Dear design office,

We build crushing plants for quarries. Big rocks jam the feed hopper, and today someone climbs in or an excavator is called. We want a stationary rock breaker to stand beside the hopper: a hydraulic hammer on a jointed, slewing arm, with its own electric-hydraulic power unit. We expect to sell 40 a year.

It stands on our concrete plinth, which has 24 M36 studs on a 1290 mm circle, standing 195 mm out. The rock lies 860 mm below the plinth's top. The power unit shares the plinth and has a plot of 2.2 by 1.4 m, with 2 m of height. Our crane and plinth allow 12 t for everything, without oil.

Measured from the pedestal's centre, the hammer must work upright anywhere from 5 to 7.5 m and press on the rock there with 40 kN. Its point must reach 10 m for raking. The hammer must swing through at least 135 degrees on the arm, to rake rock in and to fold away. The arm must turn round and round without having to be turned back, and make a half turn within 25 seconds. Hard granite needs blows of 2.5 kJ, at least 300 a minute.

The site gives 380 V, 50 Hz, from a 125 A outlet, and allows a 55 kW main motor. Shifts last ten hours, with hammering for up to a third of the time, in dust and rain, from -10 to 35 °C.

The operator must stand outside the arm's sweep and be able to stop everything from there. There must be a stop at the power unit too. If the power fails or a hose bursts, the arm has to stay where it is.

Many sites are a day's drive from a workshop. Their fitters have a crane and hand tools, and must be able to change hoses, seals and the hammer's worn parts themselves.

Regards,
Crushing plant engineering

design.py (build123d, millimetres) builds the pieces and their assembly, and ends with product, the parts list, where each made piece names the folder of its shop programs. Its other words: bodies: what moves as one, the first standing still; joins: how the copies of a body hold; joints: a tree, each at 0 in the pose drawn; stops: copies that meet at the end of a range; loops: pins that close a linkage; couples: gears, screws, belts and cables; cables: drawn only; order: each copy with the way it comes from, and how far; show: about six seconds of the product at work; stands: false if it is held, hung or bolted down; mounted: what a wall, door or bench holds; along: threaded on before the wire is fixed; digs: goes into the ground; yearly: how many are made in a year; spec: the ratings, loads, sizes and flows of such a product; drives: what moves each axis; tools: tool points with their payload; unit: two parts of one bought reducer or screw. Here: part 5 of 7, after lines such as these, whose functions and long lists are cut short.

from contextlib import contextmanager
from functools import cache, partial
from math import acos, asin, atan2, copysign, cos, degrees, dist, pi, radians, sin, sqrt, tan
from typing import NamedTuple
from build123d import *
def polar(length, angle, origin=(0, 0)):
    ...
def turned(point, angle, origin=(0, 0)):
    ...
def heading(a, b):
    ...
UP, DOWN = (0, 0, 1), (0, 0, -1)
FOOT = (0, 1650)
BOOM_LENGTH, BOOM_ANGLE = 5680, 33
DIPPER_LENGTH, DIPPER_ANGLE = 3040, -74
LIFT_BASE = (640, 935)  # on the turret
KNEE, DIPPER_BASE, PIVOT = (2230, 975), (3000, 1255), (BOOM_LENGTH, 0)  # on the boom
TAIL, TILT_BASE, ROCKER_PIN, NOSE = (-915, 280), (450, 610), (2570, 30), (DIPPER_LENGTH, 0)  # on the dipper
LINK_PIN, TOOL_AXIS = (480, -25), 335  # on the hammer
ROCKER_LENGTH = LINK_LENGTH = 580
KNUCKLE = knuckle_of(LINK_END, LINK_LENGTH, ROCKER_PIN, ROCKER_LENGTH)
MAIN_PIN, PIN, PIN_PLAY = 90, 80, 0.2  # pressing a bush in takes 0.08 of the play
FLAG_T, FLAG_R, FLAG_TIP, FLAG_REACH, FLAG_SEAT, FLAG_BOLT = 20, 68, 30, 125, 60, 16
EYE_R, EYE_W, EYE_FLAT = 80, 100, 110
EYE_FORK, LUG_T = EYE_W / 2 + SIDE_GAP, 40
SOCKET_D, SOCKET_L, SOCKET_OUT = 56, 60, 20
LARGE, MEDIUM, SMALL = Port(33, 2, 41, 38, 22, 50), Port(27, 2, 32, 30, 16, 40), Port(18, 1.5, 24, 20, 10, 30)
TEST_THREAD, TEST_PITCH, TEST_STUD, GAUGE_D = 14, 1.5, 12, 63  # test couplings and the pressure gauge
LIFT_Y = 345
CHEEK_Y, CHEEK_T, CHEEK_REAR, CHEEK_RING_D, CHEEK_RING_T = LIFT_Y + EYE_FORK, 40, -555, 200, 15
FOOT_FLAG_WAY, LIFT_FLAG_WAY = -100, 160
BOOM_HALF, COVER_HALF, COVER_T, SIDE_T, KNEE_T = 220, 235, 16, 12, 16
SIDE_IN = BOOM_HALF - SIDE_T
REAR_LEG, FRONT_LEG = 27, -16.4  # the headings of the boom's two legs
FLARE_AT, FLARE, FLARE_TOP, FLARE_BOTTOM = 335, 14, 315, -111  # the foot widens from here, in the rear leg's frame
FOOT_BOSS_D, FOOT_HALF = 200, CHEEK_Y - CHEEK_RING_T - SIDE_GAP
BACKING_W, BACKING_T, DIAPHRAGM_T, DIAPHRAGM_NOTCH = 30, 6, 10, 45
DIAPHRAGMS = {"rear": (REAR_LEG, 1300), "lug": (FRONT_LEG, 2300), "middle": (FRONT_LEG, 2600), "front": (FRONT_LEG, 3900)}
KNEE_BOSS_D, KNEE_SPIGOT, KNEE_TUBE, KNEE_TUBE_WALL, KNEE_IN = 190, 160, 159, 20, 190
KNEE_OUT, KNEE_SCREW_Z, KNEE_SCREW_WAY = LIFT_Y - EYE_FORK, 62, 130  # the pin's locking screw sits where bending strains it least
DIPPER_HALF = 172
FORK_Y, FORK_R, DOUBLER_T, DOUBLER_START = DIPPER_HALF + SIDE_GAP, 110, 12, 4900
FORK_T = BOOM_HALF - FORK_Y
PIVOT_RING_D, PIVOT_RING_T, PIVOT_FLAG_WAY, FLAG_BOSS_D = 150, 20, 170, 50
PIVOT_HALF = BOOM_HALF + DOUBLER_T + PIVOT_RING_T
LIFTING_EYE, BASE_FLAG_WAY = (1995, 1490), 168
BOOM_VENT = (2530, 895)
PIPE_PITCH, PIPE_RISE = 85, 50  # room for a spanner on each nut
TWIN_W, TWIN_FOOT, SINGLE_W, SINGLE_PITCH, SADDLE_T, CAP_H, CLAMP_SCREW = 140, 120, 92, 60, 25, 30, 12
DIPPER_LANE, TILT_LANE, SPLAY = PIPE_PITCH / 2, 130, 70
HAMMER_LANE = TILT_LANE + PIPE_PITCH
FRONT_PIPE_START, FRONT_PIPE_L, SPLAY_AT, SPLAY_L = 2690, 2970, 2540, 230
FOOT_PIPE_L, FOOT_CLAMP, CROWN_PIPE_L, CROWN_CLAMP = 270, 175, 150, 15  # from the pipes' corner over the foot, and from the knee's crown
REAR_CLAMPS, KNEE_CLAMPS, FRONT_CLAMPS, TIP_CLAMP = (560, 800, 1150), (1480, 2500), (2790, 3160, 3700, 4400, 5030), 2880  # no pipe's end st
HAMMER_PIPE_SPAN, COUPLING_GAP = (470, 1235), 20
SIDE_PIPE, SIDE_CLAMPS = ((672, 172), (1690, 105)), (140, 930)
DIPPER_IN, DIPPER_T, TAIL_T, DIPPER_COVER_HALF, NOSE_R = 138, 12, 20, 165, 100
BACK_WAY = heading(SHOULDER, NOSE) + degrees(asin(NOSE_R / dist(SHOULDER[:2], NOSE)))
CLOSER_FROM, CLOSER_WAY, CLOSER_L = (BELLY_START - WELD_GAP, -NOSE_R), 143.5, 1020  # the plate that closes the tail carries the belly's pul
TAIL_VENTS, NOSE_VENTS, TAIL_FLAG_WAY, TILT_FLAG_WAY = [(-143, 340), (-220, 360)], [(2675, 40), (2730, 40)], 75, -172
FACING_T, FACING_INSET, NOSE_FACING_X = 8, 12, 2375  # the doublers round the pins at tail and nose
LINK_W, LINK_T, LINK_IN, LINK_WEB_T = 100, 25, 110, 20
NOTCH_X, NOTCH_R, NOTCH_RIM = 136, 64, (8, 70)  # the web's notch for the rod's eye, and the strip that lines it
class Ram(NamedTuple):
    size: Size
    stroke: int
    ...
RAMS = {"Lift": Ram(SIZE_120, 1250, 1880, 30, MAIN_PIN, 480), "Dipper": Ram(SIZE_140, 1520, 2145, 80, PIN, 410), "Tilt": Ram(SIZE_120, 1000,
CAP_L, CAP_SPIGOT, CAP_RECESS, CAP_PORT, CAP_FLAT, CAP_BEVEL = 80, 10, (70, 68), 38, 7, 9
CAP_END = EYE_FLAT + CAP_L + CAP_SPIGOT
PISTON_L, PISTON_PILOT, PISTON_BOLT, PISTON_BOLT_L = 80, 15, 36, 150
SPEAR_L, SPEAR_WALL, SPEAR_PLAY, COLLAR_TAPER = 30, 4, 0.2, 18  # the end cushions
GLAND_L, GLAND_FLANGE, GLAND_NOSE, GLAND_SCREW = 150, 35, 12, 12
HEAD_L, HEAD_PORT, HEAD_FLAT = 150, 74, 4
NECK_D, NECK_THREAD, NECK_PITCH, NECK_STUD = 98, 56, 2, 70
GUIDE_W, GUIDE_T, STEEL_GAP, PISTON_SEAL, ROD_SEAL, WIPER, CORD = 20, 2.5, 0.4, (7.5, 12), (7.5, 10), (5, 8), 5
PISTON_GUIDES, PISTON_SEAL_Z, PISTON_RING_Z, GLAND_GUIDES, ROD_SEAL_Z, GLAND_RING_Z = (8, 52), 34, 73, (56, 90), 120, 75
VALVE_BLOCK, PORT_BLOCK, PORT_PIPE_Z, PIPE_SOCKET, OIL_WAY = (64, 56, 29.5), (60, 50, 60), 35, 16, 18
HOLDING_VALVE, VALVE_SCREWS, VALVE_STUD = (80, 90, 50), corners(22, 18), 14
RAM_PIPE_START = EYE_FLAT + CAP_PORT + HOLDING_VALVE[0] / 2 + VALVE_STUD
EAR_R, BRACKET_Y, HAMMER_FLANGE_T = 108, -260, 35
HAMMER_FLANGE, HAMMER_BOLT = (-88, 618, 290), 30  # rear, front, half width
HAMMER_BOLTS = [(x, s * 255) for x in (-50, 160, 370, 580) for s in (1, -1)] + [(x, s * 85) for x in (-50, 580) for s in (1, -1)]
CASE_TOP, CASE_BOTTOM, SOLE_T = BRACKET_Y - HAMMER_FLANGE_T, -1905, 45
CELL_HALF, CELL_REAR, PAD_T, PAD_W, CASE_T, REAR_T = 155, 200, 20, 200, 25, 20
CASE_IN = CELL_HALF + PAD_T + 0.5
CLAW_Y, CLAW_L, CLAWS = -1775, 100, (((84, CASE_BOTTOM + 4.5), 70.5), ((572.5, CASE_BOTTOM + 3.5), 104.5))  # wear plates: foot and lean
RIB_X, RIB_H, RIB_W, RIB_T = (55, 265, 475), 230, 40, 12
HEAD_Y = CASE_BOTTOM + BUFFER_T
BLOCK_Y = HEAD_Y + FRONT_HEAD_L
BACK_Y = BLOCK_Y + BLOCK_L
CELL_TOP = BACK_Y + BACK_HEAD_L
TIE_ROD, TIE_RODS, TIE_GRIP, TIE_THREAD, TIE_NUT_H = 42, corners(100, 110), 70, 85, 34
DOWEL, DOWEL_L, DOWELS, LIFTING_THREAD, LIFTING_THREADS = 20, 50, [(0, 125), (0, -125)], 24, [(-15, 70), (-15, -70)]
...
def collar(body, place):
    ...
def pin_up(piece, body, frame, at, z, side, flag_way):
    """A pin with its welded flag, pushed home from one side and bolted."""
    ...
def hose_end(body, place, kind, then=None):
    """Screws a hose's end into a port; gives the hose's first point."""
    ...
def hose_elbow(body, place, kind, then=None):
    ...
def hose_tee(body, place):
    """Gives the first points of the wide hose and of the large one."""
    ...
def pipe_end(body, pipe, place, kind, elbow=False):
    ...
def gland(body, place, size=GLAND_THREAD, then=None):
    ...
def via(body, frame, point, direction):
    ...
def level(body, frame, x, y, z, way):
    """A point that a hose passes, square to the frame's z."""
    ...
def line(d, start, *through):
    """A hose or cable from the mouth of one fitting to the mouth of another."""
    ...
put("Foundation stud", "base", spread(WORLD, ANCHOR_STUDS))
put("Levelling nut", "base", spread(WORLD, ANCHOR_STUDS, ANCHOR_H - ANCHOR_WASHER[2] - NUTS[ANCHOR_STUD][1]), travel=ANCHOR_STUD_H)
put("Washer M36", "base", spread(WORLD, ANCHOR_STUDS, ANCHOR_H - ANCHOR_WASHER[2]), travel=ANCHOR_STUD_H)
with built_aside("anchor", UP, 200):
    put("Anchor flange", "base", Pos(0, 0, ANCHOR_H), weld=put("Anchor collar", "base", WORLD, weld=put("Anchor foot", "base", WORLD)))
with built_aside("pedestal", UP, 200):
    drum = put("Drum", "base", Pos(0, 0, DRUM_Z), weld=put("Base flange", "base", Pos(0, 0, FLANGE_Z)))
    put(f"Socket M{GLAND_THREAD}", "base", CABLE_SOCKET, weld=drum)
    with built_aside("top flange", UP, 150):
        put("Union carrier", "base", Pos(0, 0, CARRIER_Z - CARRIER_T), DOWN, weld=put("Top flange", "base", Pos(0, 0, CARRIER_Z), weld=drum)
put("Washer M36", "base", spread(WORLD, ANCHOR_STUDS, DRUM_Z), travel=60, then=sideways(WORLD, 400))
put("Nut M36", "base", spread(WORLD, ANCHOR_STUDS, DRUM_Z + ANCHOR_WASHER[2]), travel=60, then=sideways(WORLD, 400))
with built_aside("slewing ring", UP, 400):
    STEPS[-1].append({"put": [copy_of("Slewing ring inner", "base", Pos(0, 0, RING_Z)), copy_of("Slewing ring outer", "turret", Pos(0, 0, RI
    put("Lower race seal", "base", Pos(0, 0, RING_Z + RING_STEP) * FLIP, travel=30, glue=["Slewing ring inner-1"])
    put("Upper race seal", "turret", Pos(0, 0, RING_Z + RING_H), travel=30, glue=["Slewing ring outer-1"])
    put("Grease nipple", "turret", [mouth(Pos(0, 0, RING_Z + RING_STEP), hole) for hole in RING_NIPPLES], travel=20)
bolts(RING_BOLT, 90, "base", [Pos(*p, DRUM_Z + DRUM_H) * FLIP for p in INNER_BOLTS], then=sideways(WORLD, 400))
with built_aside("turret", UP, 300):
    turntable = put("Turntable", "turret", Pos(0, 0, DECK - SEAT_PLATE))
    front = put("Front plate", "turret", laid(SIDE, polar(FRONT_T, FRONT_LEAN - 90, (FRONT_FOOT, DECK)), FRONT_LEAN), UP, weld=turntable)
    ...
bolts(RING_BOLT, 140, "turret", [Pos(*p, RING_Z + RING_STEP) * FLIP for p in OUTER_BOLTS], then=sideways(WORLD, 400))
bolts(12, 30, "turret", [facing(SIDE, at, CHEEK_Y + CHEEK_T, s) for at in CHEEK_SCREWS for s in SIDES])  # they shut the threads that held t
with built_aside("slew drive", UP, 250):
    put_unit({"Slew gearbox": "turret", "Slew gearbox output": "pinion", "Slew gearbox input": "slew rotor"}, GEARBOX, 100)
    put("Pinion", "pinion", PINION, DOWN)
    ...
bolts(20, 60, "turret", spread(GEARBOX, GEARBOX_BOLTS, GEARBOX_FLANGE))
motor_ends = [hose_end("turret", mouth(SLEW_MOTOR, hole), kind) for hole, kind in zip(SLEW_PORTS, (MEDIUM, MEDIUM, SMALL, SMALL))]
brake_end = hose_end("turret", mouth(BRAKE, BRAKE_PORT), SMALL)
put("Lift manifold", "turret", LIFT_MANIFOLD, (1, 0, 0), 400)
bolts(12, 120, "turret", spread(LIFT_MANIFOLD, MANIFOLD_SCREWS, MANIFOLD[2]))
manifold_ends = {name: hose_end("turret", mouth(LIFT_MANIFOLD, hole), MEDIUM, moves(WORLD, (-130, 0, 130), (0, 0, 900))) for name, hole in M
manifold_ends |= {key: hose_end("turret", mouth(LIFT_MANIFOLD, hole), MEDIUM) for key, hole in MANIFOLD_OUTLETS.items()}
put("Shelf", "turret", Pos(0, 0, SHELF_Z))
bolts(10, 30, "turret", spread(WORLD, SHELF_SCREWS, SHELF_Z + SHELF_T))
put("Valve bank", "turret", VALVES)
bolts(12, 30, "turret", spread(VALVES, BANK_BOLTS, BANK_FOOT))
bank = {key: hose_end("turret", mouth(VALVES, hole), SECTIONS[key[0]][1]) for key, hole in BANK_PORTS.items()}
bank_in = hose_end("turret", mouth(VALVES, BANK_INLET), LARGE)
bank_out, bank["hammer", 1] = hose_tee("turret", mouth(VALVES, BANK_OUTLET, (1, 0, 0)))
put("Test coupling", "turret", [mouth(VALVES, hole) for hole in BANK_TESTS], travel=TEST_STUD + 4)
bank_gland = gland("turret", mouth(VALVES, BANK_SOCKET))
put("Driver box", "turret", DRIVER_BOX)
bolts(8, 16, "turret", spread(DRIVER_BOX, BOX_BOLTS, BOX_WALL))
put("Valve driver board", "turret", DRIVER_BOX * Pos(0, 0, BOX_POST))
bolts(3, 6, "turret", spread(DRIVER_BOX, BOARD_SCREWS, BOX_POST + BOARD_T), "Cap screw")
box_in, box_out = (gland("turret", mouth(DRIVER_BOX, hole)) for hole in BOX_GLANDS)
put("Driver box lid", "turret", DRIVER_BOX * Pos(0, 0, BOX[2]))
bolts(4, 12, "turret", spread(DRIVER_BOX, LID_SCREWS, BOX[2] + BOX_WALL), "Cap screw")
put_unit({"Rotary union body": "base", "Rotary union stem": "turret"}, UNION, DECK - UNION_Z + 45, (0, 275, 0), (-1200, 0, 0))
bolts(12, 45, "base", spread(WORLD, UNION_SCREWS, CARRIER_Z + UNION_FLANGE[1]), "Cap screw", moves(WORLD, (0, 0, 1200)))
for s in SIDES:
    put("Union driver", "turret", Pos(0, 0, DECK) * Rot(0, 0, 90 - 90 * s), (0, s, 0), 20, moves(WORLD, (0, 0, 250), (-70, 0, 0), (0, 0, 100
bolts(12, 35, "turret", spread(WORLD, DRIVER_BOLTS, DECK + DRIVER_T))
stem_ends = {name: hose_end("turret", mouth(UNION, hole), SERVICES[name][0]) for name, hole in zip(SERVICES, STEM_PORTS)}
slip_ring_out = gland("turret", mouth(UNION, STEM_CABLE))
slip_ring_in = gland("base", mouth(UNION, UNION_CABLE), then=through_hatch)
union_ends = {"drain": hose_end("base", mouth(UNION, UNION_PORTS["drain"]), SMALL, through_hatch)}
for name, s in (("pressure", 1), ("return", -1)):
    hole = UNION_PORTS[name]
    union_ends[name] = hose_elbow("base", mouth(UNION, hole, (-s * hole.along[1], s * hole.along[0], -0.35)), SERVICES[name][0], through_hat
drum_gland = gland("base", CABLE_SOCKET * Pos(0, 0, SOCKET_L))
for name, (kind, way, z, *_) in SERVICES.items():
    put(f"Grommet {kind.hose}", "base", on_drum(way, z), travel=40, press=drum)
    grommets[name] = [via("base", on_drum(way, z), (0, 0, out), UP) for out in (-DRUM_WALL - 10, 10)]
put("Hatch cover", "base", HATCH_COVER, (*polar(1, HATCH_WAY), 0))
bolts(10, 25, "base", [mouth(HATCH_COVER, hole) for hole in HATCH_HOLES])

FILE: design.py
# ---------------------------------------------------------------- cylinders

def fit_cylinder(kind, name, frame, base, eye, pipe_way, elbows, way, travel, **how):
    """Builds a cylinder between two pins of a frame. Pipe and valve stand `pipe_way` from its +y side, toward the viewer; `elbows` says how its two hoses leave the valve."""
    ram, size, length = RAMS[kind], RAMS[kind].size, dist(base, eye)
    barrel, rod, axis = f"{name} barrel", f"{name} rod", frame * Pos(base) * Rot(0, 0, heading(base, eye))
    at = lambda x, turn=0: axis * Rot(turn, 0, 0) * aim(WORLD, (x, 0, 0), (1, 0, 0), (0, 1, 0))
    block_at = lambda x, r: axis * Rot(pipe_way, 0, 0) * Pos(x, r, 0) * Rot(-90, 0, 0)
    out, gland_at, piston_at = way_of(axis, 1, 0, 0), at(ram.gland_end - GLAND_L, pipe_way), at(CAP_END + length - ram.closed)
    inward = [-v for v in out]
    seat, inlet = block_at(EYE_FLAT + CAP_PORT, size.tube / 2 - CAP_FLAT), block_at(head_port_at(ram), size.head / 2 - HEAD_FLAT)
    valve = seat * Pos(0, 0, VALVE_BLOCK[2])
    with built_aside(f"{name} cylinder", way, travel, **how):
        tube = put(f"{kind} barrel", barrel, at(EYE_FLAT + CAP_L))
        head = put(f"Barrel head {size.bore}", barrel, at(ram.gland_end - GLAND_FLANGE - HEAD_L, pipe_way), weld=tube)
        block = put("Port block", barrel, inlet, weld=head)
        pipe = put(f"{kind} cylinder pipe", barrel, at(RAM_PIPE_START, pipe_way) * Pos(pipe_radius(size), 0), inward, 30, weld=block)
        put(f"Pipe stay {size.bore}", barrel, at(ram.band, pipe_way), inward, ram.band, weld=tube)
        cap = put(f"Cylinder cap {size.bore}", barrel, at(EYE_FLAT, pipe_way), inward, weld=tube)
        base_eye = put("Cylinder eye", barrel, axis * Pos(0, 0, -EYE_W / 2), inward, weld=cap)
        put("Valve block", barrel, seat, weld=cap)
        put("Holding valve", barrel, valve, inward, NUT_L + 2, moves(valve, (0, 0, 200)), crimp=pipe)
        bolts(10, 65, barrel, spread(valve, VALVE_SCREWS, HOLDING_VALVE[2]), "Cap screw")
        mouths = [hose_elbow(barrel, mouth(valve, hole, toward), MEDIUM) for hole, toward in zip(HOLDING_PORTS, elbows)]
        bush_in(base_eye[0], barrel, axis, (0, 0), PIN, 0, EYE_W / 2)
        with built_aside(f"{name} rod", out, ram.stroke + 2 * GLAND_L):
            eye_at = at(length - EYE_FLAT - ram.neck)
            rod_eye = put(f"Rod eye {ram.pin}", rod, eye_at)
            put("Grease nipple", rod, [mouth(eye_at, hole) for hole in rod_eye_grease(ram) if hole.tap], travel=20)
            bush_in(rod_eye[0], rod, axis, (length, 0), ram.pin, 0, EYE_W / 2)
            put(f"{kind} rod", rod, piston_at * Pos(0, 0, PISTON_L - PISTON_PILOT), inward, NECK_STUD + 10)
            with built_aside(f"{name} gland", inward, ram.stroke + 2 * GLAND_L):
                holder = put(f"Gland {size.bore}", barrel, gland_at)
                put("Cushion check valve", barrel, mouth(gland_at, check_seat(size)) * Pos(0, 0, -check_seat(size).depth), travel=15, press=holder)
                put(f"Rod guide ring {size.rod}", barrel, [gland_at * Pos(0, 0, z) for z in GLAND_GUIDES], extra=SPRUNG_IN)
                put(f"Rod seal {size.rod}", barrel, gland_at * Pos(0, 0, ROD_SEAL_Z), extra=SPRUNG_IN)
                put(f"Wiper {size.rod}", barrel, gland_at * Pos(0, 0, GLAND_L - WIPER[1]), travel=20, press=holder)
                put(f"Gland O-ring {size.bore}", barrel, gland_at * Pos(0, 0, GLAND_RING_Z), extra=SPRUNG_IN)
            with built_aside(f"{name} piston", inward, PISTON_PILOT + SPEAR_L + 10):
                piston = put(f"Piston {size.bore}", rod, piston_at)
                put(f"Piston O-ring {size.rod}", rod, piston_at * Pos(0, 0, PISTON_RING_Z), extra=SPRUNG_IN)
            bolts(PISTON_BOLT, PISTON_BOLT_L, rod, piston_at * Pos(0, 0, -SPEAR_L) * FLIP)
            put(f"Piston seal {size.bore}", rod, piston_at * Pos(0, 0, PISTON_SEAL_Z), extra=SPRUNG_IN)
            put(f"Piston guide ring {size.bore}", rod, [piston_at * Pos(0, 0, z) for z in PISTON_GUIDES], extra=SPRUNG_IN)
        bolts(GLAND_SCREW, 60, barrel, spread(gland_at, gland_screws(size), GLAND_L), "Cap screw", sideways(gland_at, 200))
    CYLINDERS[name] = Fitted(ram, axis, length, tube[0], cap[0], piston[0], holder[0], *mouths)
    return CYLINDERS[name]


class Fitted(NamedTuple):
    """A cylinder in its place, with the names of its parts and the mouths for its hoses."""
    ram: Ram
    axis: Location
    length: float
    barrel: str
    cap: str
    piston: str
    gland: str
    cap_end: tuple
    rod_end: tuple


CYLINDERS = {}

# ---------------------------------------------------------------- boom

LEG = BOOM * Rot(0, 0, REAR_LEG)
BOOM_UP = way_of(BOOM, 0, 1, 0)
BOOM_DOWN = way_of(BOOM, 0, -1, 0)


def back_frame(x, lane):
    """On the top cover: x along the pipes, y up from the plate."""
    point, way = on_back(x, 0)
    return BOOM * Pos(*point, lane) * Rot(0, 0, way)


def crosswise(frame, rise=0):
    return frame * Pos(0, rise) * ON_END * Pos(0, 0, -SADDLE_T / 2)


OUTER_LANES = (TILT_LANE + HAMMER_LANE) / 2
# the clamps that can stand in a row: lane, kind, and the pipes in it
IN_A_ROW = {"dipper": [(0, TWIN, [("dipper", s) for s in SIDES])], "tilt": [(s * TILT_LANE, SINGLE, [("tilt", s)]) for s in SIDES],
            "rear": [(s * OUTER_LANES, TWIN, [("tilt", s), ("hammer", s)]) for s in SIDES], "front": [(s * OUTER_LANES, TWIN, [("tilt", "front", s), ("hammer", "front", s)]) for s in SIDES]}
FOOT_ROW, CROWN_ROW = BOOM * Pos(PIPE_CORNER) * Rot(0, 0, FOOT_WAY) * Pos(-FOOT_CLAMP, -PIPE_RISE), BOOM * Pos(CROWN) * Pos(CROWN_CLAMP, -PIPE_RISE)
ROWS = [(FOOT_ROW, ("dipper", "tilt")), *((back_frame(x, 0), ("dipper", "rear")) for x in REAR_CLAMPS), (back_frame(KNEE_CLAMPS[0], 0), ("dipper", "tilt")), (CROWN_ROW, ("dipper",)),
        (back_frame(KNEE_CLAMPS[1], 0), ("tilt",)), *((back_frame(x, 0), ("front",)) for x in FRONT_CLAMPS)]
boom_clamps = [(row, *clamp) for row, groups in ROWS for group in groups for clamp in IN_A_ROW[group]]
tip_clamps = {s: BOOM * Pos(*POST_TOP, s * (OUTER_LANES + SPLAY)) * Rot(0, 0, TOP_WAYS[1]) for s in SIDES}
with built_aside("boom", way_of(LEG, 1, 0, 0), 600):
    top = put("Top cover", "boom", BOOM * Pos(0, 0, -COVER_HALF))  # the box is built on its back, so that the diaphragms are welded under the cylinder's lugs
    walls = [put(f"{which.title()} diaphragm", "boom", BOOM * Rot(0, 0, way) * Pos(u, 0) * ON_END, BOOM_DOWN, weld=top)[0] for which, (way, u) in DIAPHRAGMS.items()]
    put_plates("Top backing strip", "boom", BOOM, SIDE_IN - BACKING_W, BACKING_W, weld=top)
    rear, knee, fore = (put_plates(piece, "boom", BOOM, SIDE_IN, t, weld=top + w) for piece, t, w in (("Rear side", SIDE_T, walls[:1]), ("Knee side", KNEE_T, []), ("Front side", SIDE_T, walls[1:])))
    forks = put_plates("Fork plate", "boom", BOOM, FORK_Y, FORK_T, weld=top)
    join("weld", rear + knee + fore, knee + fore + forks)
    tube = put("Knee tube", "boom", BOOM * Pos(*KNEE, -KNEE_IN), BOOM_DOWN, 600)
    for s, plate in zip(SIDES, knee):
        put("Knee boss", "boom", facing(BOOM, KNEE, KNEE_IN, s, KNEE_SCREW_WAY), weld=tube + [plate])
    for s, plates in zip(SIDES, zip(rear, knee, fore)):
        put("Bottom backing strip", "boom", plate_at(BOOM, SIDE_IN - BACKING_W, BACKING_W, s), BOOM_DOWN, weld=plates)
    bottom = put("Bottom cover", "boom", BOOM * Pos(0, 0, -COVER_HALF), BOOM_DOWN, weld=rear + knee + fore + forks)
    foot = put("Foot boss", "boom", LEG * Pos(0, 0, -FOOT_HALF), way_of(LEG, -1, 0, 0))
    end, seam = FOOT_COVERS["bottom"]
    sole = put("Foot bottom plate", "boom", laid(LEG, end, heading(end, seam)) * Pos(0, 0, -COVER_T), way_of(LEG, -0.3, -1, 0), weld=foot + bottom)
    flared = [put("Foot side", "boom", LEG * Pos(FOOT_SEAM, 0, s * BOOM_HALF) * Rot(0, s * FLARE, 0) * Pos(0, 0, -SIDE_T * (s == NEAR)), way_of(LEG, 0, 0, s), weld=foot + sole + [plate])[0] for s, plate in zip(SIDES, rear)]
    end, seam = FOOT_COVERS["top"]
    foot_top = put("Foot top plate", "boom", laid(LEG, end, heading(end, seam)), weld=foot + top + flared)
    put("End wall", "boom", laid(BOOM, END_WALL[0], heading(*END_WALL)), weld=forks + top + bottom)
    doublers = put_plates("Doubler", "boom", BOOM, BOOM_HALF, DOUBLER_T)
    join("weld", doublers * 2, forks + fore)
    for s, doubler in zip(SIDES, doublers):
        put("Pivot ring", "boom", facing(BOOM, PIVOT, BOOM_HALF + DOUBLER_T, s), weld=[doubler])
        post = put("Pipe post", "boom", plate_at(BOOM, BOOM_HALF + DOUBLER_T, SIDE_T, s), way_of(BOOM, 0, 0, s), weld=[doubler])
        put("Twin saddle", "boom", crosswise(tip_clamps[s]), BOOM_UP, weld=post)
    put("Flag boss", "boom", facing(BOOM, polar(FLAG_REACH, PIVOT_FLAG_WAY, PIVOT), BOOM_HALF + DOUBLER_T, FAR), weld=doublers[1:])
    put_plates("Base lug", "boom", BOOM, EYE_FORK, LUG_T, weld=top)
    put("Lifting eye", "boom", BOOM * Pos(0, 0, -FLAG_T / 2), BOOM_UP, weld=top)
    for row, lane, clamp, _ in boom_clamps:
        put(f"{clamp.name} saddle", "boom", crosswise(row * Pos(0, 0, lane)), way_of(row, 0, 1, 0), weld=foot_top if row is FOOT_ROW else top)
    bush_in(foot[0], "boom", BOOM, (0, 0), MAIN_PIN, 0, FOOT_HALF)
    bolts(16, 20, "boom", [facing(BOOM, BOOM_VENT, SIDE_IN + KNEE_T, s) for s in SIDES])  # they shut the box's vents
pin_up("Foot pin", "turret", SIDE, FOOT, CHEEK_Y + CHEEK_T, FAR, FOOT_FLAG_WAY)

KNEE_FRAME = facing(BOOM, KNEE, 0, NEAR, KNEE_SCREW_WAY)
put("Knee pin", "boom", KNEE_FRAME, travel=2 * KNEE_PIN_HALF)
put("Grease nipple", "boom", [mouth(KNEE_FRAME, hole) for hole in KNEE_PIN_HOLES if hole.tap], travel=20)
bolts(16, 60, "boom", mouth(KNEE_FRAME * Pos(0, 0, KNEE_IN), KNEE_BOSS_HOLES[0]))

KNEE_AT, LIFT_NAMES = turned(KNEE, BOOM_ANGLE, FOOT), {NEAR: "right lift", FAR: "left lift"}
for s, name in LIFT_NAMES.items():
    # it slides on to the knee pin, and then swings into its lugs
    fit_cylinder("Lift", name, SIDE * Pos(0, 0, s * LIFT_Y), LIFT_BASE, KNEE_AT, 180, [(1, 0, 0)] * 2, way_of(SIDE, 0, 0, s), 200, turn={"at": spot(BOOM, *KNEE), "axis": way_of(SIDE, *UP), "angle": 8})
    collar("boom", facing(BOOM, KNEE, LIFT_Y + EYE_FORK, s, KNEE_SCREW_WAY))
    pin_up("Cylinder pin", "turret", SIDE, LIFT_BASE, CHEEK_Y + CHEEK_T, s, LIFT_FLAG_WAY)

TAIL_AT = turned(TAIL, DIPPER_ANGLE - BOOM_ANGLE, PIVOT)
dipper_ram = fit_cylinder("Dipper", "dipper", BOOM, DIPPER_BASE, TAIL_AT, -20, [(-1, 0, 0.35), (-1, 0, 0)], BOOM_UP, 300)
pin_up("Cylinder pin", "boom", BOOM, DIPPER_BASE, EYE_FORK + LUG_T, FAR, BASE_FLAG_WAY)

# ---------------------------------------------------------------- dipper and linkage

DIPPER_UP, DIPPER_DOWN = way_of(DIPPER, 0, 1, 0), way_of(DIPPER, 0, -1, 0)
side_pipes = {s: DIPPER * Pos(*SIDE_PIPE[0], s * (DIPPER_IN + DIPPER_T)) * Rot(0, 0, heading(*SIDE_PIPE)) * Rot(90 * s, 0, 0) for s in SIDES}
with built_aside("dipper", way_of(dipper_ram.axis, 1, 0, 0), 500):
    spine = put("Dipper back", "dipper", DIPPER * Pos(0, 0, -DIPPER_COVER_HALF))  # built on its back, like the boom
    walls = [put(piece, "dipper", DIPPER * Pos(x, -NOSE_R) * ON_END, DIPPER_DOWN, weld=spine)[0] for piece, x in DIPPER_WALLS.items()]
    sides, tails = put_plates("Dipper side", "dipper", DIPPER, DIPPER_IN, DIPPER_T, weld=spine + walls[1:]), put_plates("Tail side", "dipper", DIPPER, DIPPER_IN, TAIL_T, weld=spine + walls[:1])
    join("weld", sides, tails)
    closer = put("Tail closer", "dipper", laid(DIPPER, CLOSER_FROM, CLOSER_WAY), DIPPER_DOWN, 700, weld=tails + spine)
    join("weld", put("Tail boss", "dipper", [facing(DIPPER, TAIL, EYE_FORK, s) for s in SIDES], DIPPER_DOWN, 500), tails)
    pivot = put("Pivot boss", "dipper", DIPPER * Pos(0, 0, -DIPPER_HALF), travel=400, weld=tails)
    bosses = put("Link boss", "dipper", spread(DIPPER, (ROCKER_PIN, NOSE), -DIPPER_HALF), travel=400, weld=sides)
    belly = put("Belly plate", "dipper", laid(DIPPER, (0, -NOSE_R - DIPPER_T), 0), DIPPER_DOWN, weld=sides + tails + closer)
    put("Wear plate", "dipper", laid(DIPPER, (0, -NOSE_R - 2 * DIPPER_T), 0), DIPPER_DOWN, weld=belly)
    put("Nose cap", "dipper", DIPPER * Pos(*NOSE, -DIPPER_COVER_HALF) * Rot(0, 0, -90), way_of(DIPPER, *polar(1, BACK_WAY / 2), 0), weld=sides + belly + spine)
    put_plates("Tilt lug", "dipper", DIPPER, EYE_FORK, LUG_T, weld=spine)
    join("weld", put_plates("Nose doubler", "dipper", DIPPER, DIPPER_IN + DIPPER_T, FACING_T, weld=bosses), sides)
    join("weld", put_plates("Tail doubler", "dipper", DIPPER, DIPPER_IN + TAIL_T, FACING_T), tails)
    for (s, frame), plate in zip(side_pipes.items(), sides):
        put("Single saddle", "dipper", [crosswise(frame * Pos(x, 0)) for x in SIDE_CLAMPS], way_of(DIPPER, 0, 0, s), weld=[plate])
    bush_in(pivot[0], "dipper", DIPPER, (0, 0), MAIN_PIN, 0, DIPPER_HALF)
    for boss, at in zip(bosses, (ROCKER_PIN, NOSE)):
        bush_in(boss, "dipper", DIPPER, at, PIN, 0, DIPPER_HALF)
    bolts(16, 20, "dipper", [facing(DIPPER, at, DIPPER_IN + t, s) for points, t in ((TAIL_VENTS, TAIL_T), (NOSE_VENTS, DIPPER_T + FACING_T)) for at in points for s in SIDES])  # they shut the box's vents
pin_up("Pivot pin", "boom", BOOM, PIVOT, PIVOT_HALF, FAR, PIVOT_FLAG_WAY)
pin_up("Tail pin", "dipper", DIPPER, TAIL, TAIL_HALF, FAR, TAIL_FLAG_WAY)

fit_cylinder("Tilt", "tilt", DIPPER, TILT_BASE, KNUCKLE, 90, [(-1, 0, -1), UP], DIPPER_UP, 300)
pin_up("Cylinder pin", "dipper", DIPPER, TILT_BASE, EYE_FORK + LUG_T, FAR, TILT_FLAG_WAY)
with built_aside("link", way_of(LINK, 1, 0, 0), 200):
    web = put("Link web", "link", laid(LINK, (0, -LINK_WEB_T / 2), 0))
    put("Link rim", "link", laid(LINK, (0, -NOTCH_RIM[1] / 2), 0), weld=web)
    bars = put_plates("Link side", "link", LINK, LINK_IN, LINK_T, weld=web)
    boss = put("Link boss", "link", LINK * Pos(LINK_LENGTH, 0, -DIPPER_HALF), way_of(LINK, 1, 0, 0), weld=web + bars)
    knuckles = [facing(LINK, (0, 0), EYE_FORK, s, 90) for s in SIDES]
    eyes = [put("Knuckle boss", "link", place, way_of(LINK, -1, 0, 0), weld=[bar])[0] for place, bar in zip(knuckles, bars)]
    guards = [mouth(place, KNUCKLE_FEED) for place in knuckles]
    join("weld", put("Nipple guard", "link", guards, travel=20), eyes)
    put("Grease nipple", "link", [place * Pos(0, 0, GUARD_FLOOR) for place in guards], travel=30)
    bush_in(boss[0], "link", LINK, (LINK_LENGTH, 0), PIN, 0, DIPPER_HALF)
    for s, eye in zip(SIDES, eyes):
        bush_in(eye, "link", LINK * (WORLD if s == NEAR else FLIP), (0, 0), PIN, EYE_FORK + KNUCKLE_L / 2, KNUCKLE_L / 2, [NEAR])
put_plates("Rocker", "rocker", ROCKER, FORK_Y, LUG_T)
pin_up("Link pin", "rocker", ROCKER, (0, 0), LINK_HALF, FAR, 0)
pin_up("Knuckle pin", "rocker", ROCKER, (ROCKER_LENGTH, 0), LINK_HALF, FAR, 180)

# ---------------------------------------------------------------- hammer

HAMMER_UP, HAMMER_DOWN = way_of(CELL, *UP), way_of(CELL, *DOWN)
FRONT_HEAD, BLOCK, BACK_HEAD = (CELL * Pos(0, 0, z) for z in (HEAD_Y, BLOCK_Y, BACK_Y))


def fit_pad(place):
    put("Guide pad", "hammer", place, travel=30)
    put("Pad screw", "hammer", spread(place, PAD_SCREWS, PAD_T - 3), travel=40)


def fit_pads(frame, z, ways):
    for way in ways:
        fit_pad(aim(frame, (*polar(CELL_HALF, way), z), (*polar(1, way), 0), (*polar(1, way + 90), 0)))


def fit_seal_housing(piece, bore, place, outer_seal):
    """One seal's lips face the oil, the other's the dust or the gas."""
    with built_aside(piece.lower(), way_of(place, *DOWN), 300):
        put(piece, "hammer", place)
        put(f"Hammer seal {bore}", "hammer", place * Pos(0, 0, HOUSING_GROOVES[1] + ROD_SEAL[1]) * FLIP, extra=SPRUNG_IN)
        put(outer_seal, "hammer", place * Pos(0, 0, HOUSING_GROOVES[0]), extra=SPRUNG_IN)
        put("Housing O-ring", "hammer", place * Pos(0, 0, HOUSING_RING_Z), extra=SPRUNG_IN)


with built_aside("hammer", HAMMER_DOWN, 300):
    sole = put("Sole plate", "hammer", laid(HAMMER, (0, CASE_BOTTOM - SOLE_T), 0))
    ends = put("Case front", "hammer", laid(HAMMER, (TOOL_AXIS + CASE_IN + CASE_T, 0), 90), HAMMER_UP, weld=sole) + put("Case rear", "hammer", HAMMER * Pos(0, 0, -CASE_IN), HAMMER_UP, weld=sole)
    walls = [put(f"{side} case side", "hammer", plate_at(HAMMER, CASE_IN, CASE_T, s), way_of(HAMMER, 0, 0, s), weld=sole + ends)[0] for s, side in zip(SIDES, KEY_HOLES)]
    put("Claw", "hammer", laid(HAMMER, CLAWS[0][0], CLAWS[0][1]) * Pos(0, 0, -SIDE_T), way_of(HAMMER, -1, 0, 0), weld=walls)
    put("Claw", "hammer", laid(HAMMER, CLAWS[1][0], CLAWS[1][1]), way_of(HAMMER, 1, 0, 0), weld=walls)
    rim = put("Case flange", "hammer", laid(HAMMER, (0, CASE_TOP), 0), weld=walls + ends)
    for s, plate in zip(SIDES, walls):
        put("Case rib", "hammer", [HAMMER * Pos(x, CASE_TOP, s * (CASE_IN + CASE_T)) * Rot(0, -90 * s, 0) * Pos(0, 0, -RIB_T / 2) for x in RIB_X], way_of(HAMMER, 0, 0, s), weld=rim + [plate])
    put("Bottom buffer", "hammer", CELL * Pos(0, 0, CASE_BOTTOM), travel=1700)
    with built_aside("cell", HAMMER_UP, 2500):
        head = put("Front head", "hammer", FRONT_HEAD)
        put("Upper tool bush", "hammer", FRONT_HEAD * Pos(0, 0, UPPER_BUSH_Z), HAMMER_DOWN, 520)
        put("Lower tool bush", "hammer", FRONT_HEAD, HAMMER_DOWN, 160)
        put("Tool", "tool", CELL * Pos(0, 0, TOOL_TIP_Y), HAMMER_DOWN, 420)
        put("Tool retainer", "hammer", [aim(FRONT_HEAD, (-RETAINER[2] / 2, s * RETAINER_OFF, RETAINER_Z), (1, 0, 0), (0, 1, 0)) for s in SIDES], travel=270)
        put("Cross pin", "hammer", [aim(FRONT_HEAD, (x, CROSS_PIN_L / 2, z), (0, -1, 0)) for x, z in CROSS_PINS], travel=320)
        put("Pin plug", "hammer", [aim(FRONT_HEAD, (x, s * CELL_HALF, z), (0, s, 0)) for x, z in CROSS_PINS for s in SIDES], travel=30, press=head)
        put("Grease nipple", "hammer", [mouth(FRONT_HEAD, hole) for hole in TOOL_GREASE], travel=20)
        put("Tie rod", "hammer", spread(BLOCK, TIE_RODS, -TIE_GRIP), travel=TIE_GRIP + 10)
        put("Dowel", "hammer", spread(BLOCK, DOWELS, -DOWEL_L / 2), travel=DOWEL_L, press=head)
        with built_aside("cylinder block", HAMMER_UP, TIE_ROD_L):
            block = put("Cylinder block", "hammer", BLOCK)
            fit_seal_housing("Lower seal housing", LOWER_ROD, BLOCK, "Hammer dust seal")
            put("Hammer piston", "hammer piston", CELL * Pos(0, 0, PISTON_Y), travel=750)
            fit_seal_housing("Upper seal housing", UPPER_ROD, BACK_HEAD * FLIP, "Hammer gas seal")
            put("Gas O-ring", "hammer", BACK_HEAD * Pos(0, 0, -O_RING_DEPTH / 2), travel=40)
            put("Valve spool", "spool", BLOCK * Pos(VALVE_X, 0, SPOOL_Z), travel=270)
            with built_aside("valve cap", HAMMER_UP, VALVE_CAP_L + 10):
                put("Valve cap", "hammer", BLOCK * Pos(VALVE_X, 0, VALVE_CAP_Z))
                put("Valve cap O-ring", "hammer", BLOCK * Pos(VALVE_X, 0, VALVE_CAP_Z + CAP_RING_Z), extra=SPRUNG_IN)
            put("Screw plug", "hammer", [mouth(BLOCK, hole) for hole in BLOCK_PLUGS], travel=20)
            put("Gallery plug", "hammer", [mouth(BLOCK, hole) for hole in GALLERY_PLUGS], travel=20)
            put("Stroke adjuster", "hammer", mouth(BLOCK, ADJUSTER_SEAT), travel=130)
        put("Dowel", "hammer", spread(BACK_HEAD, DOWELS, -DOWEL_L / 2), travel=DOWEL_L, press=block)
        put("Back head", "hammer", BACK_HEAD, travel=400)
        put("Nut M42", "hammer", spread(CELL, TIE_RODS, CELL_TOP), travel=60)
        put("Screw plug", "hammer", mouth(BACK_HEAD, GAS_PLUG), travel=20)
        shell = aim(BLOCK, (-CELL_REAR, 0, ACCUMULATOR_Z), (-1, 0, 0), (0, 1, 0))
        lid = shell * Pos(0, 0, 2 * ACCUMULATOR_T)
        put("Accumulator O-ring", "hammer", shell * Pos(0, 0, O_RING_DEPTH / 2))
        put("Accumulator body", "hammer", shell)
        put("Accumulator diaphragm", "hammer", shell)
        put("Accumulator cover", "hammer", lid * FLIP, way_of(lid, *UP))
        bolts(16, 130, "hammer", spread(lid, ACCUMULATOR_SCREWS), "Cap screw")
        put("Gas valve", "hammer", [lid, mouth(BACK_HEAD, GAS_SEAT)], travel=20)
        hammer_ends = {s: hose_end("hammer", mouth(BLOCK, hole), LARGE) for s, hole in zip((FAR, NEAR), HAMMER_PORTS)}
        fit_pads(FRONT_HEAD, FRONT_PAD_Z, FRONT_PAD_WAYS)
        fit_pads(BACK_HEAD, BACK_PAD_Z, BACK_PAD_WAYS)
        stool = aim(BACK_HEAD, (-CELL_REAR, 0, BACK_PAD_Z), (-1, 0, 0), (0, 1, 0))
        put("Pad stool", "hammer", stool)
        bolts(16, 130, "hammer", [mouth(stool, hole) for hole in STOOL_SEATS], "Cap screw")
        fit_pad(stool * Pos(0, 0, STOOL_H))
    put("Top buffer", "hammer", CELL * Pos(0, 0, CELL_TOP))
    for s, at, plate in zip(SIDES, KEY_HOLES.values(), walls):
        put("Case plug", "hammer", facing(HAMMER, at, CASE_IN + CASE_T, s), travel=30, press=[plate])
    with built_aside("bracket", HAMMER_UP, 100):
        base = put("Bracket base", "hammer", laid(HAMMER, (0, BRACKET_Y), 0))
        webs = put("Bracket web", "hammer", [laid(HAMMER, (x, EAR_FOOT), 90) for x in WEB_X], HAMMER_UP, weld=base)
        put_plates("Bracket ear", "hammer", HAMMER, FORK_Y, LUG_T, weld=base + webs)
    bolts(HAMMER_BOLT, 110, "hammer", spread(laid(HAMMER, (0, EAR_FOOT), 0), HAMMER_BOLTS))
    put("Nut M30", "hammer", spread(laid(HAMMER, (0, CASE_TOP), 0) * FLIP, HAMMER_BOLTS), travel=50, then=sideways(HAMMER * Pos(sum(HAMMER_FLANGE[:2]) / 2, 0) * Rot(-90, 0, 0), 300))
for at, way in zip(((0, 0), LINK_PIN), EAR_FLAG_WAYS):
    pin_up("Link pin", "hammer", HAMMER, at, LINK_HALF, FAR, way)


# ---------------------------------------------------------------- pipes

def close_clamp(body, frame, clamp, pipes):
    place = crosswise(frame, PIPE_RISE)
    put(f"{clamp.name} cap", body, place, way_of(frame, 0, 1, 0), 40, clamp=pipes)
    bolts(CLAMP_SCREW, 50, body, [mouth(place, hole) for hole in cap_holes(clamp)])


def past(place, a, b, x_dir=None):
    """At the end b of a pipe whose last straight comes from a."""
    return aim(place, b[:2], (*polar(1, heading(a, b)), 0), x_dir and (*polar(1, heading(a, b) + x_dir), 0))


ends, pipes = {}, {}
for s in SIDES:
    for name, lane in (("dipper", DIPPER_LANE), ("tilt", TILT_LANE)):
        nodes, place = PIPES[f"{name.title()} pipe"], BOOM * Pos(0, 0, s * lane)
        pipes[name, s], = put(f"{name.title()} pipe", "boom", place, way_of(BOOM, -0.3, 1, 0), 60)
        ends[name, "foot", s] = pipe_end("boom", pipes[name, s], past(place, nodes[1], nodes[0], -90), SECTIONS[name][1], elbow=True)
    ends["dipper", "knee", s] = pipe_end("boom", pipes["dipper", s], past(BOOM * Pos(0, 0, s * DIPPER_LANE), *PIPES["Dipper pipe"][-2:]), MEDIUM)
    coupling = put("Pipe coupling", "boom", past(place, *nodes[-2:]), travel=NUT_L + 4, crimp=[pipes["tilt", s]])
    place, nodes = back_frame(HAMMER_PIPE_SPAN[0], s * HAMMER_LANE) * Pos(0, PIPE_RISE), PIPES["Hammer pipe"]
    pipes["hammer", s], = put("Hammer pipe", "boom", place, way_of(place, 0, 1, 0), 60)
    ends["hammer", "foot", s] = pipe_end("boom", pipes["hammer", s], past(place, *nodes[::-1], -90), LARGE, elbow=True)
    ends["hammer", "knee", s] = pipe_end("boom", pipes["hammer", s], past(place, *nodes), LARGE)
    for name, lane in (("tilt", TILT_LANE), ("hammer", HAMMER_LANE)):
        frame, nodes = back_frame(FRONT_PIPE_START, s * lane) * Pos(0, PIPE_RISE), PIPES["Front pipe"]
        place = frame * Rot(90 * s, 0, 0)
        pipes[name, "front", s], = put("Front pipe", "boom", place, way_of(frame, 1, 0, 0), 30, moves(frame, (0, 16, 0), (0, 0, 300 * s)), crimp=coupling * (name == "tilt"))
        ends[name, "tip", s] = pipe_end("boom", pipes[name, "front", s], past(place, *nodes[-2:]), SECTIONS[name][1])
    ends["hammer", "front", s] = pipe_end("boom", pipes["hammer", "front", s], past(place, nodes[1], nodes[0]), LARGE)
for row, lane, clamp, held in boom_clamps:
    close_clamp("boom", row * Pos(0, 0, lane), clamp, [pipes[key] for key in held])
for s, frame in tip_clamps.items():
    close_clamp("boom", frame, TWIN, [pipes[name, "front", s] for name in ("tilt", "hammer")])

for s, frame in side_pipes.items():
    place, length = frame * Pos(0, PIPE_RISE), dist(*SIDE_PIPE)
    pipe = put("Side pipe", "dipper", place, way_of(frame, 0, 1, 0), 60)
    for x in SIDE_CLAMPS:
        close_clamp("dipper", frame * Pos(x, 0), SINGLE, pipe)
    ends["side", "top", s] = pipe_end("dipper", pipe[0], aim(place, (0, 0, 0), (-1, 0, 0), (0, 0, s)), LARGE, elbow=True)
    valve = aim(place, (length, 0, 0), (1, 0, 0), (0, 1, 0))
    put("Shut-off valve", "dipper", valve, travel=NUT_L + 4, crimp=pipe)
    ends["side", "valve", s] = hose_end("dipper", mouth(valve, SHUT_OFF_PORT), LARGE)


# ---------------------------------------------------------------- power unit

ALONG, ACROSS = dict(z_dir=(1, 0, 0), x_dir=(0, 1, 0)), dict(z_dir=(0, 1, 0), x_dir=(1, 0, 0))
EDGE_Y, POST_X = (TUBE / 2, UNIT_W - TUBE / 2), (TUBE / 2, UNIT_L - TUBE / 2)
TANK, LID = aim(UNIT, (0, UNIT_W / 2, SILL_H), **ALONG), UNIT * Pos(0, UNIT_W / 2, SILL_H + TANK_H)
MOTOR = aim(UNIT, (MOTOR_X, UNIT_W / 2, MOTOR_Z), **ALONG)
PUMP = MOTOR * Pos(0, 0, -BELL_L - GASKET_SET)
MANHOLE, BELL_SEAT = TANK * Pos(TANK_AXIS) * FLIP, TANK * Pos(*TANK_AXIS, TANK_L)
PANEL = aim(UNIT, (UNIT_L + CABINET_LUG_T, UNIT_W / 2, CABINET_Z + CABINET[2] / 2), **ALONG)
UNIT_OUT, UNIT_BACK = way_of(UNIT, 1, 0, 0), way_of(UNIT, -1, 0, 0)
LID_SOCKET, RELIEF_SOCKET = spread(LID, (SOCKET_AT, RELIEF_AT), LID_T + SOCKET_OUT - SOCKET_L + 10)
with built_aside("frame", UP, 100):
    sills = put("Sill", "base", [aim(UNIT, (0, y, SILL_H / 2), **ALONG) for y in EDGE_Y], UP)
    motor_x = sorted({MOTOR_X + z for z, _ in MOTOR_FEET})
    cross = put("Cross sill", "base", [aim(UNIT, (x, TUBE, SILL_H / 2), **ACROSS) for x in (*motor_x, *POST_X, TANK_L - TUBE / 2)], UP, weld=sills)
    for x, sill in zip(motor_x, cross):
        put("Motor pad", "base", [UNIT * Pos(x, UNIT_W / 2 + y, SILL_H) for z, y in MOTOR_FEET if MOTOR_X + z == x], weld=[sill])
    with built_aside("tank", UP, 100):
        shell = put("Tank shell", "base", TANK * Pos(0, 0, PUMP_WALL_T))
        put("Baffle", "base", UNIT * Pos(PUMP_WALL_T, UNIT_W / 2 + BAFFLE_Y, SILL_H + TANK_T) * Rot(90, 0, 0), UP, weld=shell)
        tank_ends = put("Tank end", "base", TANK, UNIT_BACK, weld=shell) + put("Pump wall", "base", TANK * Pos(0, 0, TANK_L - PUMP_WALL_T), weld=shell)
        put("Manhole ring", "base", MANHOLE * Pos(0, 0, -MANHOLE_RING_T), weld=tank_ends[:1])
        put("Pump ring", "base", BELL_SEAT * Pos(0, 0, -PUMP_RING_T), weld=tank_ends[1:])
        with built_aside("tank lid", UP, DROP_PIPE[2] + SOCKET_L):
            lid = put("Tank lid", "base", LID, weld=shell + tank_ends)
            _, relief = put("Socket M33", "base", [LID_SOCKET, RELIEF_SOCKET], weld=lid)
            put("Drop pipe", "base", RELIEF_SOCKET * FLIP, weld=[relief])
    join("weld", tank_ends, (cross[2], cross[4]))
    posts = [put("Post", "base", [UNIT * Pos(x, y, SILL_H) for x in POST_X], weld=[sill]) for y, sill in zip(EDGE_Y, sills)]
    rails = [put("Eaves rail", "base", aim(UNIT, (0, y, EAVES_Z - TUBE / 2), **ALONG), UP, weld=pair)[0] for y, pair in zip(EDGE_Y, posts)]
    ties = put("Tie rail", "base", [aim(UNIT, (x, TUBE, EAVES_Z - TUBE / 2), **ACROSS) for x in POST_X], UP, weld=rails)
    put("Cooler bar", "base", [aim(UNIT, (0, UNIT_W - TUBE, COOLER_Z + s * COOLER_BOLTS[0][1]), (0, -1, 0), (1, 0, 0)) for s in SIDES], travel=50, weld=posts[1])
    for pair, s in zip(posts, (-1, 1)):
        put("Cabinet lug", "base", spread(PANEL, [p for p in CABINET_BOLTS if p[0] * s > 0], -CABINET_LUG_T), weld=pair[1:])
    gables = put("Gable", "base", [aim(UNIT, (x, 0, 0), **ALONG) for x in GABLE_X], UP)
    join("weld", gables, ties)
    roof = put("Roof", "base", aim(UNIT, (ROOF_SPAN[0], 0, 0), **ALONG), UP, weld=gables)
    put("Roof eye", "base", [aim(UNIT, (x, UNIT_W / 2, RIDGE_Z), **ALONG) for x in GABLE_X], UP, weld=roof)

put("Bell gasket", "base", BELL_SEAT, travel=20)

with built_aside("pump set", UNIT_OUT, 900):
    put_unit({"Pump motor": "base", "Pump motor rotor": "pump rotor"}, MOTOR, 100)
    put("Coupling", "pump rotor", MOTOR, UNIT_BACK, 100)
    put("Set screw", "pump rotor", mouth(MOTOR, COUPLING_SCREW) * Pos(0, 0, 25 - COUPLING_SCREW.depth), travel=40)
    put("Bell housing", "base", MOTOR, UNIT_BACK, 250)
    put("Pump gasket", "base", PUMP * Pos(0, 0, GASKET_SET - GASKET_T), UNIT_BACK, 20)
    STEPS[-1].append({"put": [copy_of("Pump", "base", PUMP), copy_of("Pump shaft", "pump rotor", PUMP)], "from": UNIT_BACK, "travel": 100})
    bolts(16, 45, "base", spread(PUMP * FLIP, PUMP_SCREWS, 20))
    put("Suction strainer", "base", mouth(PUMP, PUMP_INLET), travel=30)
    pump_end = hose_elbow("base", mouth(PUMP, PUMP_OUTLET, (1, 0, -1)), LARGE)
bolts(16, 65, "base", spread(MOTOR, MOTOR_BOLTS, MOTOR_FLANGE_T), then=sideways(MOTOR, 600, axis=0))
for z, x in MOTOR_FEET:
    put("Motor shim", "base", aim(MOTOR, (x, -MOTOR_FOOT_Z, z), (0, -1, 0), (-x, 0, 0)), way_of(MOTOR, x, 0, 0), 400)
bolts(20, 60, "base", [aim(MOTOR, (x, 30 - MOTOR_FOOT_Z, z), (0, 1, 0)) for z, x in MOTOR_FEET], then=sideways(MOTOR, 500, axis=0))
motor_gland = gland("base", mouth(MOTOR, MOTOR_GLAND), 50)
under_lid = hose_elbow("base", LID_SOCKET * Rot(0, 0, 45) * FLIP, LARGE, moves(UNIT, (-200, 0, 0), (0, 0, -250), (-400, 0, 0)))
line(LARGE.hose, pump_end, via("base", UNIT, (200, 740, 500), (0, 1, 0.25)), via("base", UNIT, (355, 910, 600), (1, 0, 0.4)), via("base", UNIT, (510, 740, 695), (0, -1, 0.25)), under_lid)  # a slack loop
GAUGE = mouth(TANK * Pos(0, 0, PUMP_WALL_T), GAUGE_HOLES[0], (0, 1, 0))
put("Sight gauge", "base", GAUGE, travel=GAUGE_STUD + 5)
for y in GAUGE_LEVELS:
    put("Nut M12", "base", GAUGE * Pos(y - GAUGE_LEVELS[0], 0, -TANK_T) * FLIP, travel=20, then=moves(TANK, (-400, TANK_AXIS[1] - y, 0), (0, 0, -400)))
put("Manhole gasket", "base", MANHOLE)
put("Manhole cover", "base", MANHOLE * Pos(0, 0, GASKET_SET))
bolts(10, 20, "base", spread(MANHOLE, MANHOLE_SCREWS, GASKET_SET + MANHOLE_T))
put("Screw plug", "base", TANK * Pos(TANK_DRAIN) * FLIP, travel=20)

coolers = [aim(UNIT, (x, UNIT_W - TUBE - COOLER_BAR[1], COOLER_Z), (0, 1, 0), (-1, 0, 0)) for x in COOLER_X]
put("Oil cooler", "base", coolers, way_of(UNIT, 0, -1, 0), 220)
bolts(10, 30, "base", [place for cooler in coolers for place in spread(cooler, COOLER_BOLTS, COOLER_BAR[1])])
# the coolers stand in parallel, and each takes half of the oil
cooler_feed, cooler_branch = hose_tee("base", mouth(coolers[0], COOLER_PORTS[1], (1, 0.4, 0)))
first_out, second_in, second_out = (hose_end("base", mouth(coolers[k], COOLER_PORTS[end]), LARGE) for k, end in ((0, 0), (1, 0), (1, 1)))
fan_glands = [gland("base", mouth(cooler, FAN_GLAND)) for cooler in coolers]
FILTER, RETURN, BREATHER, OIL_SWITCH = spread(LID, (FILTER_AT, RETURN_AT, BREATHER_AT, SWITCH_AT), LID_T)
put("Pressure filter", "base", FILTER, travel=50)
bolts(10, 25, "base", spread(FILTER, FILTER_BOLTS, 15), then=moves(FILTER, (0, 0, 380), (0, -700, 0)))
put("Pressure gauge", "base", mouth(FILTER, FILTER_GAUGE, (1, 0, 0)), travel=TEST_STUD + 4)
put("Test coupling", "base", mouth(FILTER, FILTER_TEST), travel=TEST_STUD + 4)
put("Return filter", "base", RETURN, travel=400)
bolts(10, 25, "base", spread(RETURN, RETURN_BOLTS, 15))
put("Breather", "base", BREATHER, travel=30)
put("Oil switch", "base", OIL_SWITCH, travel=280)
filter_in, filter_out, relief_out = (hose_end("base", mouth(FILTER, hole), LARGE) for hole in FILTER_PORTS)
lid_end, drain_end = hose_end("base", LID_SOCKET * Pos(0, 0, SOCKET_L), LARGE), hose_end("base", mouth(LID, LID_DRAIN), SMALL)
return_end, return_elbow = hose_end("base", mouth(RETURN, RETURN_PORTS[0]), LARGE), hose_elbow("base", mouth(RETURN, RETURN_PORTS[1], (0, 1, 0.7)), LARGE)
relief_end = hose_end("base", RELIEF_SOCKET * Pos(0, 0, SOCKET_L), LARGE)

CABINET_FLOOR, DOOR = PANEL * Pos(0, -SHELL_MIDDLE) * Rot(90, 0, 0), PANEL * Pos(0, 0, DOOR_Z)
HINGE_BACK = DOOR_GAP - DOOR_PLAY / 2  # the hinges lie on the gap between door and rim
DOOR_AXIS, LOCK = DOOR * Pos(-(CABINET[1] + HINGE_D) / 2, 0, -HINGE_BACK), DOOR * Pos(*LOCK_AT, CABINET_T) * Rot(0, 0, 90)  # the lock stands open
ROD_CRANK, ROD_GUIDE = spread(DOOR, (ROD_FOOT, (ROD_FOOT[0], ROD_GUIDE_Y)), -ROD_GUIDE_H)
INLET = CABINET_FLOOR * Pos(INLET_X, GLAND_ROW, CABINET_T)


def earth_point(on, place, body="base"):
    """A welded stud with a cable lug under its nut; gives the wire's first point."""
    put("Earth stud", body, place, travel=10, weld=on)
    put("Cable lug", body, place * Pos(0, 0, STUD_FLANGE[1]), travel=20)
    put("Nut M8", body, place * Pos(0, 0, STUD_FLANGE[1] + 2), travel=20)
    return via(body, place, (LUG_REACH, 0, STUD_FLANGE[1] + 4.5), (1, 0, 0))


def past_rim(place):
    """From a corner of the cabinet's back, out through its front."""
    x, y, _ = (PANEL.inverse() * place).position
    return moves(PANEL, (copysign(50, -x), copysign(50, -y), 230), (0, 0, 200))(place)


with built_aside("cabinet", UNIT_OUT, 300):
    shell = put("Cabinet shell", "base", PANEL * Pos(0, SHELL_MIDDLE) * Rot(90, 0, 0))
    plate = put("Mounting plate", "base", PANEL * Pos(0, 0, CABINET_T), travel=300, weld=shell)
    floor = put("Cabinet floor", "base", CABINET_FLOOR, weld=shell)
    top = put("Cabinet top", "base", PANEL * Pos(0, CABINET[2] / 2) * Rot(90, 0, 0), UP, weld=shell)
    rim = put("Cabinet rim", "base", PANEL * Pos(0, 0, CABINET[0]), weld=shell + floor + top)
    put("Door lug", "base", spread(DOOR, DOOR_STOPS, -DOOR_GAP), weld=rim)
    earths = [earth_point(plate, PANEL * Pos(*at, GEAR_Z) * Rot(0, 0, way)) for at, way in zip(EARTH_STUDS, (-90, 90))]
    floor_earth = earth_point(floor, CABINET_FLOOR * Pos(-440, GLAND_ROW, CABINET_T) * Rot(0, 0, -90))
    for name, (at, _) in SWITCHGEAR.items():
        put(name, "base", PANEL * Pos(*at, GEAR_Z), travel=300)
        bolts(5, 10, "base", spread(PANEL, gear_screws(name), GEAR_Z + 5), "Cap screw")
    cabinet_glands = {}
    for name, (x, size) in CABLE_HOLES.items():
        place = CABINET_FLOOR * Pos(x, GLAND_ROW, CABINET_T)
        cabinet_glands[name] = put({"aerial": "Aerial", "fence": "Gland plug"}[name], "base", place) if name in ("aerial", "fence") else gland("base", place, size)
        put(f"Gland nut M{size}", "base", place * Pos(0, 0, -CABINET_T) * FLIP, travel=15, then=moves(PANEL, (0, 60, 0), (0, 0, 300)))
    put("Mains inlet", "base", INLET)
    bolts(6, 20, "base", spread(INLET, INLET_SCREWS, INLET_FLANGE[1]), "Cap screw")
    put("Nut M6", "base", [place * FLIP for place in spread(INLET, INLET_SCREWS, -CABINET_T)], travel=15, then=moves(PANEL, (0, 60, 0), (0, 0, 300)))
put("Sealing washer", "base", spread(PANEL, CABINET_BOLTS, CABINET_T), travel=10, then=past_rim)
bolts(10, 16, "base", spread(PANEL, CABINET_BOLTS, CABINET_T + SEALING_WASHER[2]), then=past_rim)
frame_earth = earth_point(posts[0][1:], aim(UNIT, (UNIT_L, EDGE_Y[0], 380), (1, 0, 0), UP))
put("Radio handset", "base", aim(PANEL, (0, -SHELL_MIDDLE, 205), (0, 1, 0), (1, 0, 0)), UP, CABINET_RIM + 10, moves(PANEL, (0, 0, 300)), rests=floor)
with built_aside("door", UNIT_OUT, 100):
    door = put("Cabinet door", "door", DOOR)
    put("Rod guide", "door", ROD_GUIDE * Pos(0, 0, ROD_GUIDE_H) * FLIP, travel=30, weld=door)
    put("Door seal", "door", DOOR * FLIP, travel=30, glue=door)
    door_earth = earth_point(door, DOOR * Pos(EARTH_STUDS[1]) * Rot(0, 0, 90) * FLIP, "door")
    operators = {"Lamp": LAMPS + BUTTONS[2:3], "Selector": [SELECTOR], "Emergency stop": [STOP_BUTTON], "Push button": BUTTONS[:2] + BUTTONS[3:], "Isolator handle": [ISOLATOR_AT]}
    for piece, points in operators.items():
        put(piece, "door", spread(DOOR, points, CABINET_T), travel=60)
        put("Operator nut", "door", [place * FLIP for place in spread(DOOR, points)], travel=60)
    put_unit({"Door lock": "door", "Door latch": "door latch"}, LOCK, 40)
    put("Operator nut", "door", DOOR * Pos(LOCK_AT) * FLIP, travel=60)
    put("Latch tongue", "door latch", LOCK * Pos(0, 0, -LOCK_GRIP), UNIT_BACK, 20)
    bolts(6, 20, "door latch", LOCK * Pos(0, 0, -LOCK_GRIP - TONGUE[2]) * FLIP, "Cap screw")
    put("Latch rod", "latch rod", ROD_CRANK, UNIT_BACK, 20)
    for body, place in (("door latch", ROD_CRANK), ("door", ROD_GUIDE)):
        put("Rod screw", body, place * FLIP, travel=20)
for place in (DOOR_AXIS * Pos(0, s * HINGE_Y, -HINGE_D / 2) for s in SIDES):
    halves = [copy_of(piece, body, place) for piece, body in (("Hinge pin half", "base"), ("Hinge socket half", "door"), ("Hinge ring", "base"))]
    STEPS[-1].append({"put": halves, "from": way_of(PANEL, -1, 0, 0), "travel": 30})
    join("weld", halves, rim + door)

# ---------------------------------------------------------------- hoses

dipper_ends, tilt_ends = ({FAR: c.cap_end, NEAR: c.rod_end} for c in (CYLINDERS["dipper"], CYLINDERS["tilt"]))
on_turret, on_boom, on_dipper_side, on_plinth, in_unit, in_cabinet = (partial(level, *where) for where in (("turret", SIDE), ("boom", BOOM), ("dipper", DIPPER), ("base", WORLD), ("base", UNIT), ("base", PANEL)))
in_turret, by_unit = partial(via, "turret", WORLD), partial(via, "base", UNIT)

line(LARGE.hose, lid_end, by_unit((300, 520, 1235), (0.1, -0.1, 1)), by_unit((475, 430, 1400), (1, -0.5, -0.1)), filter_in)
line(LARGE.hose, relief_out, by_unit((655, 180, 1310), (-0.4, -1, 0.1)), by_unit((590, 15, 1190), (-0.1, -0.3, -1)), relief_end)
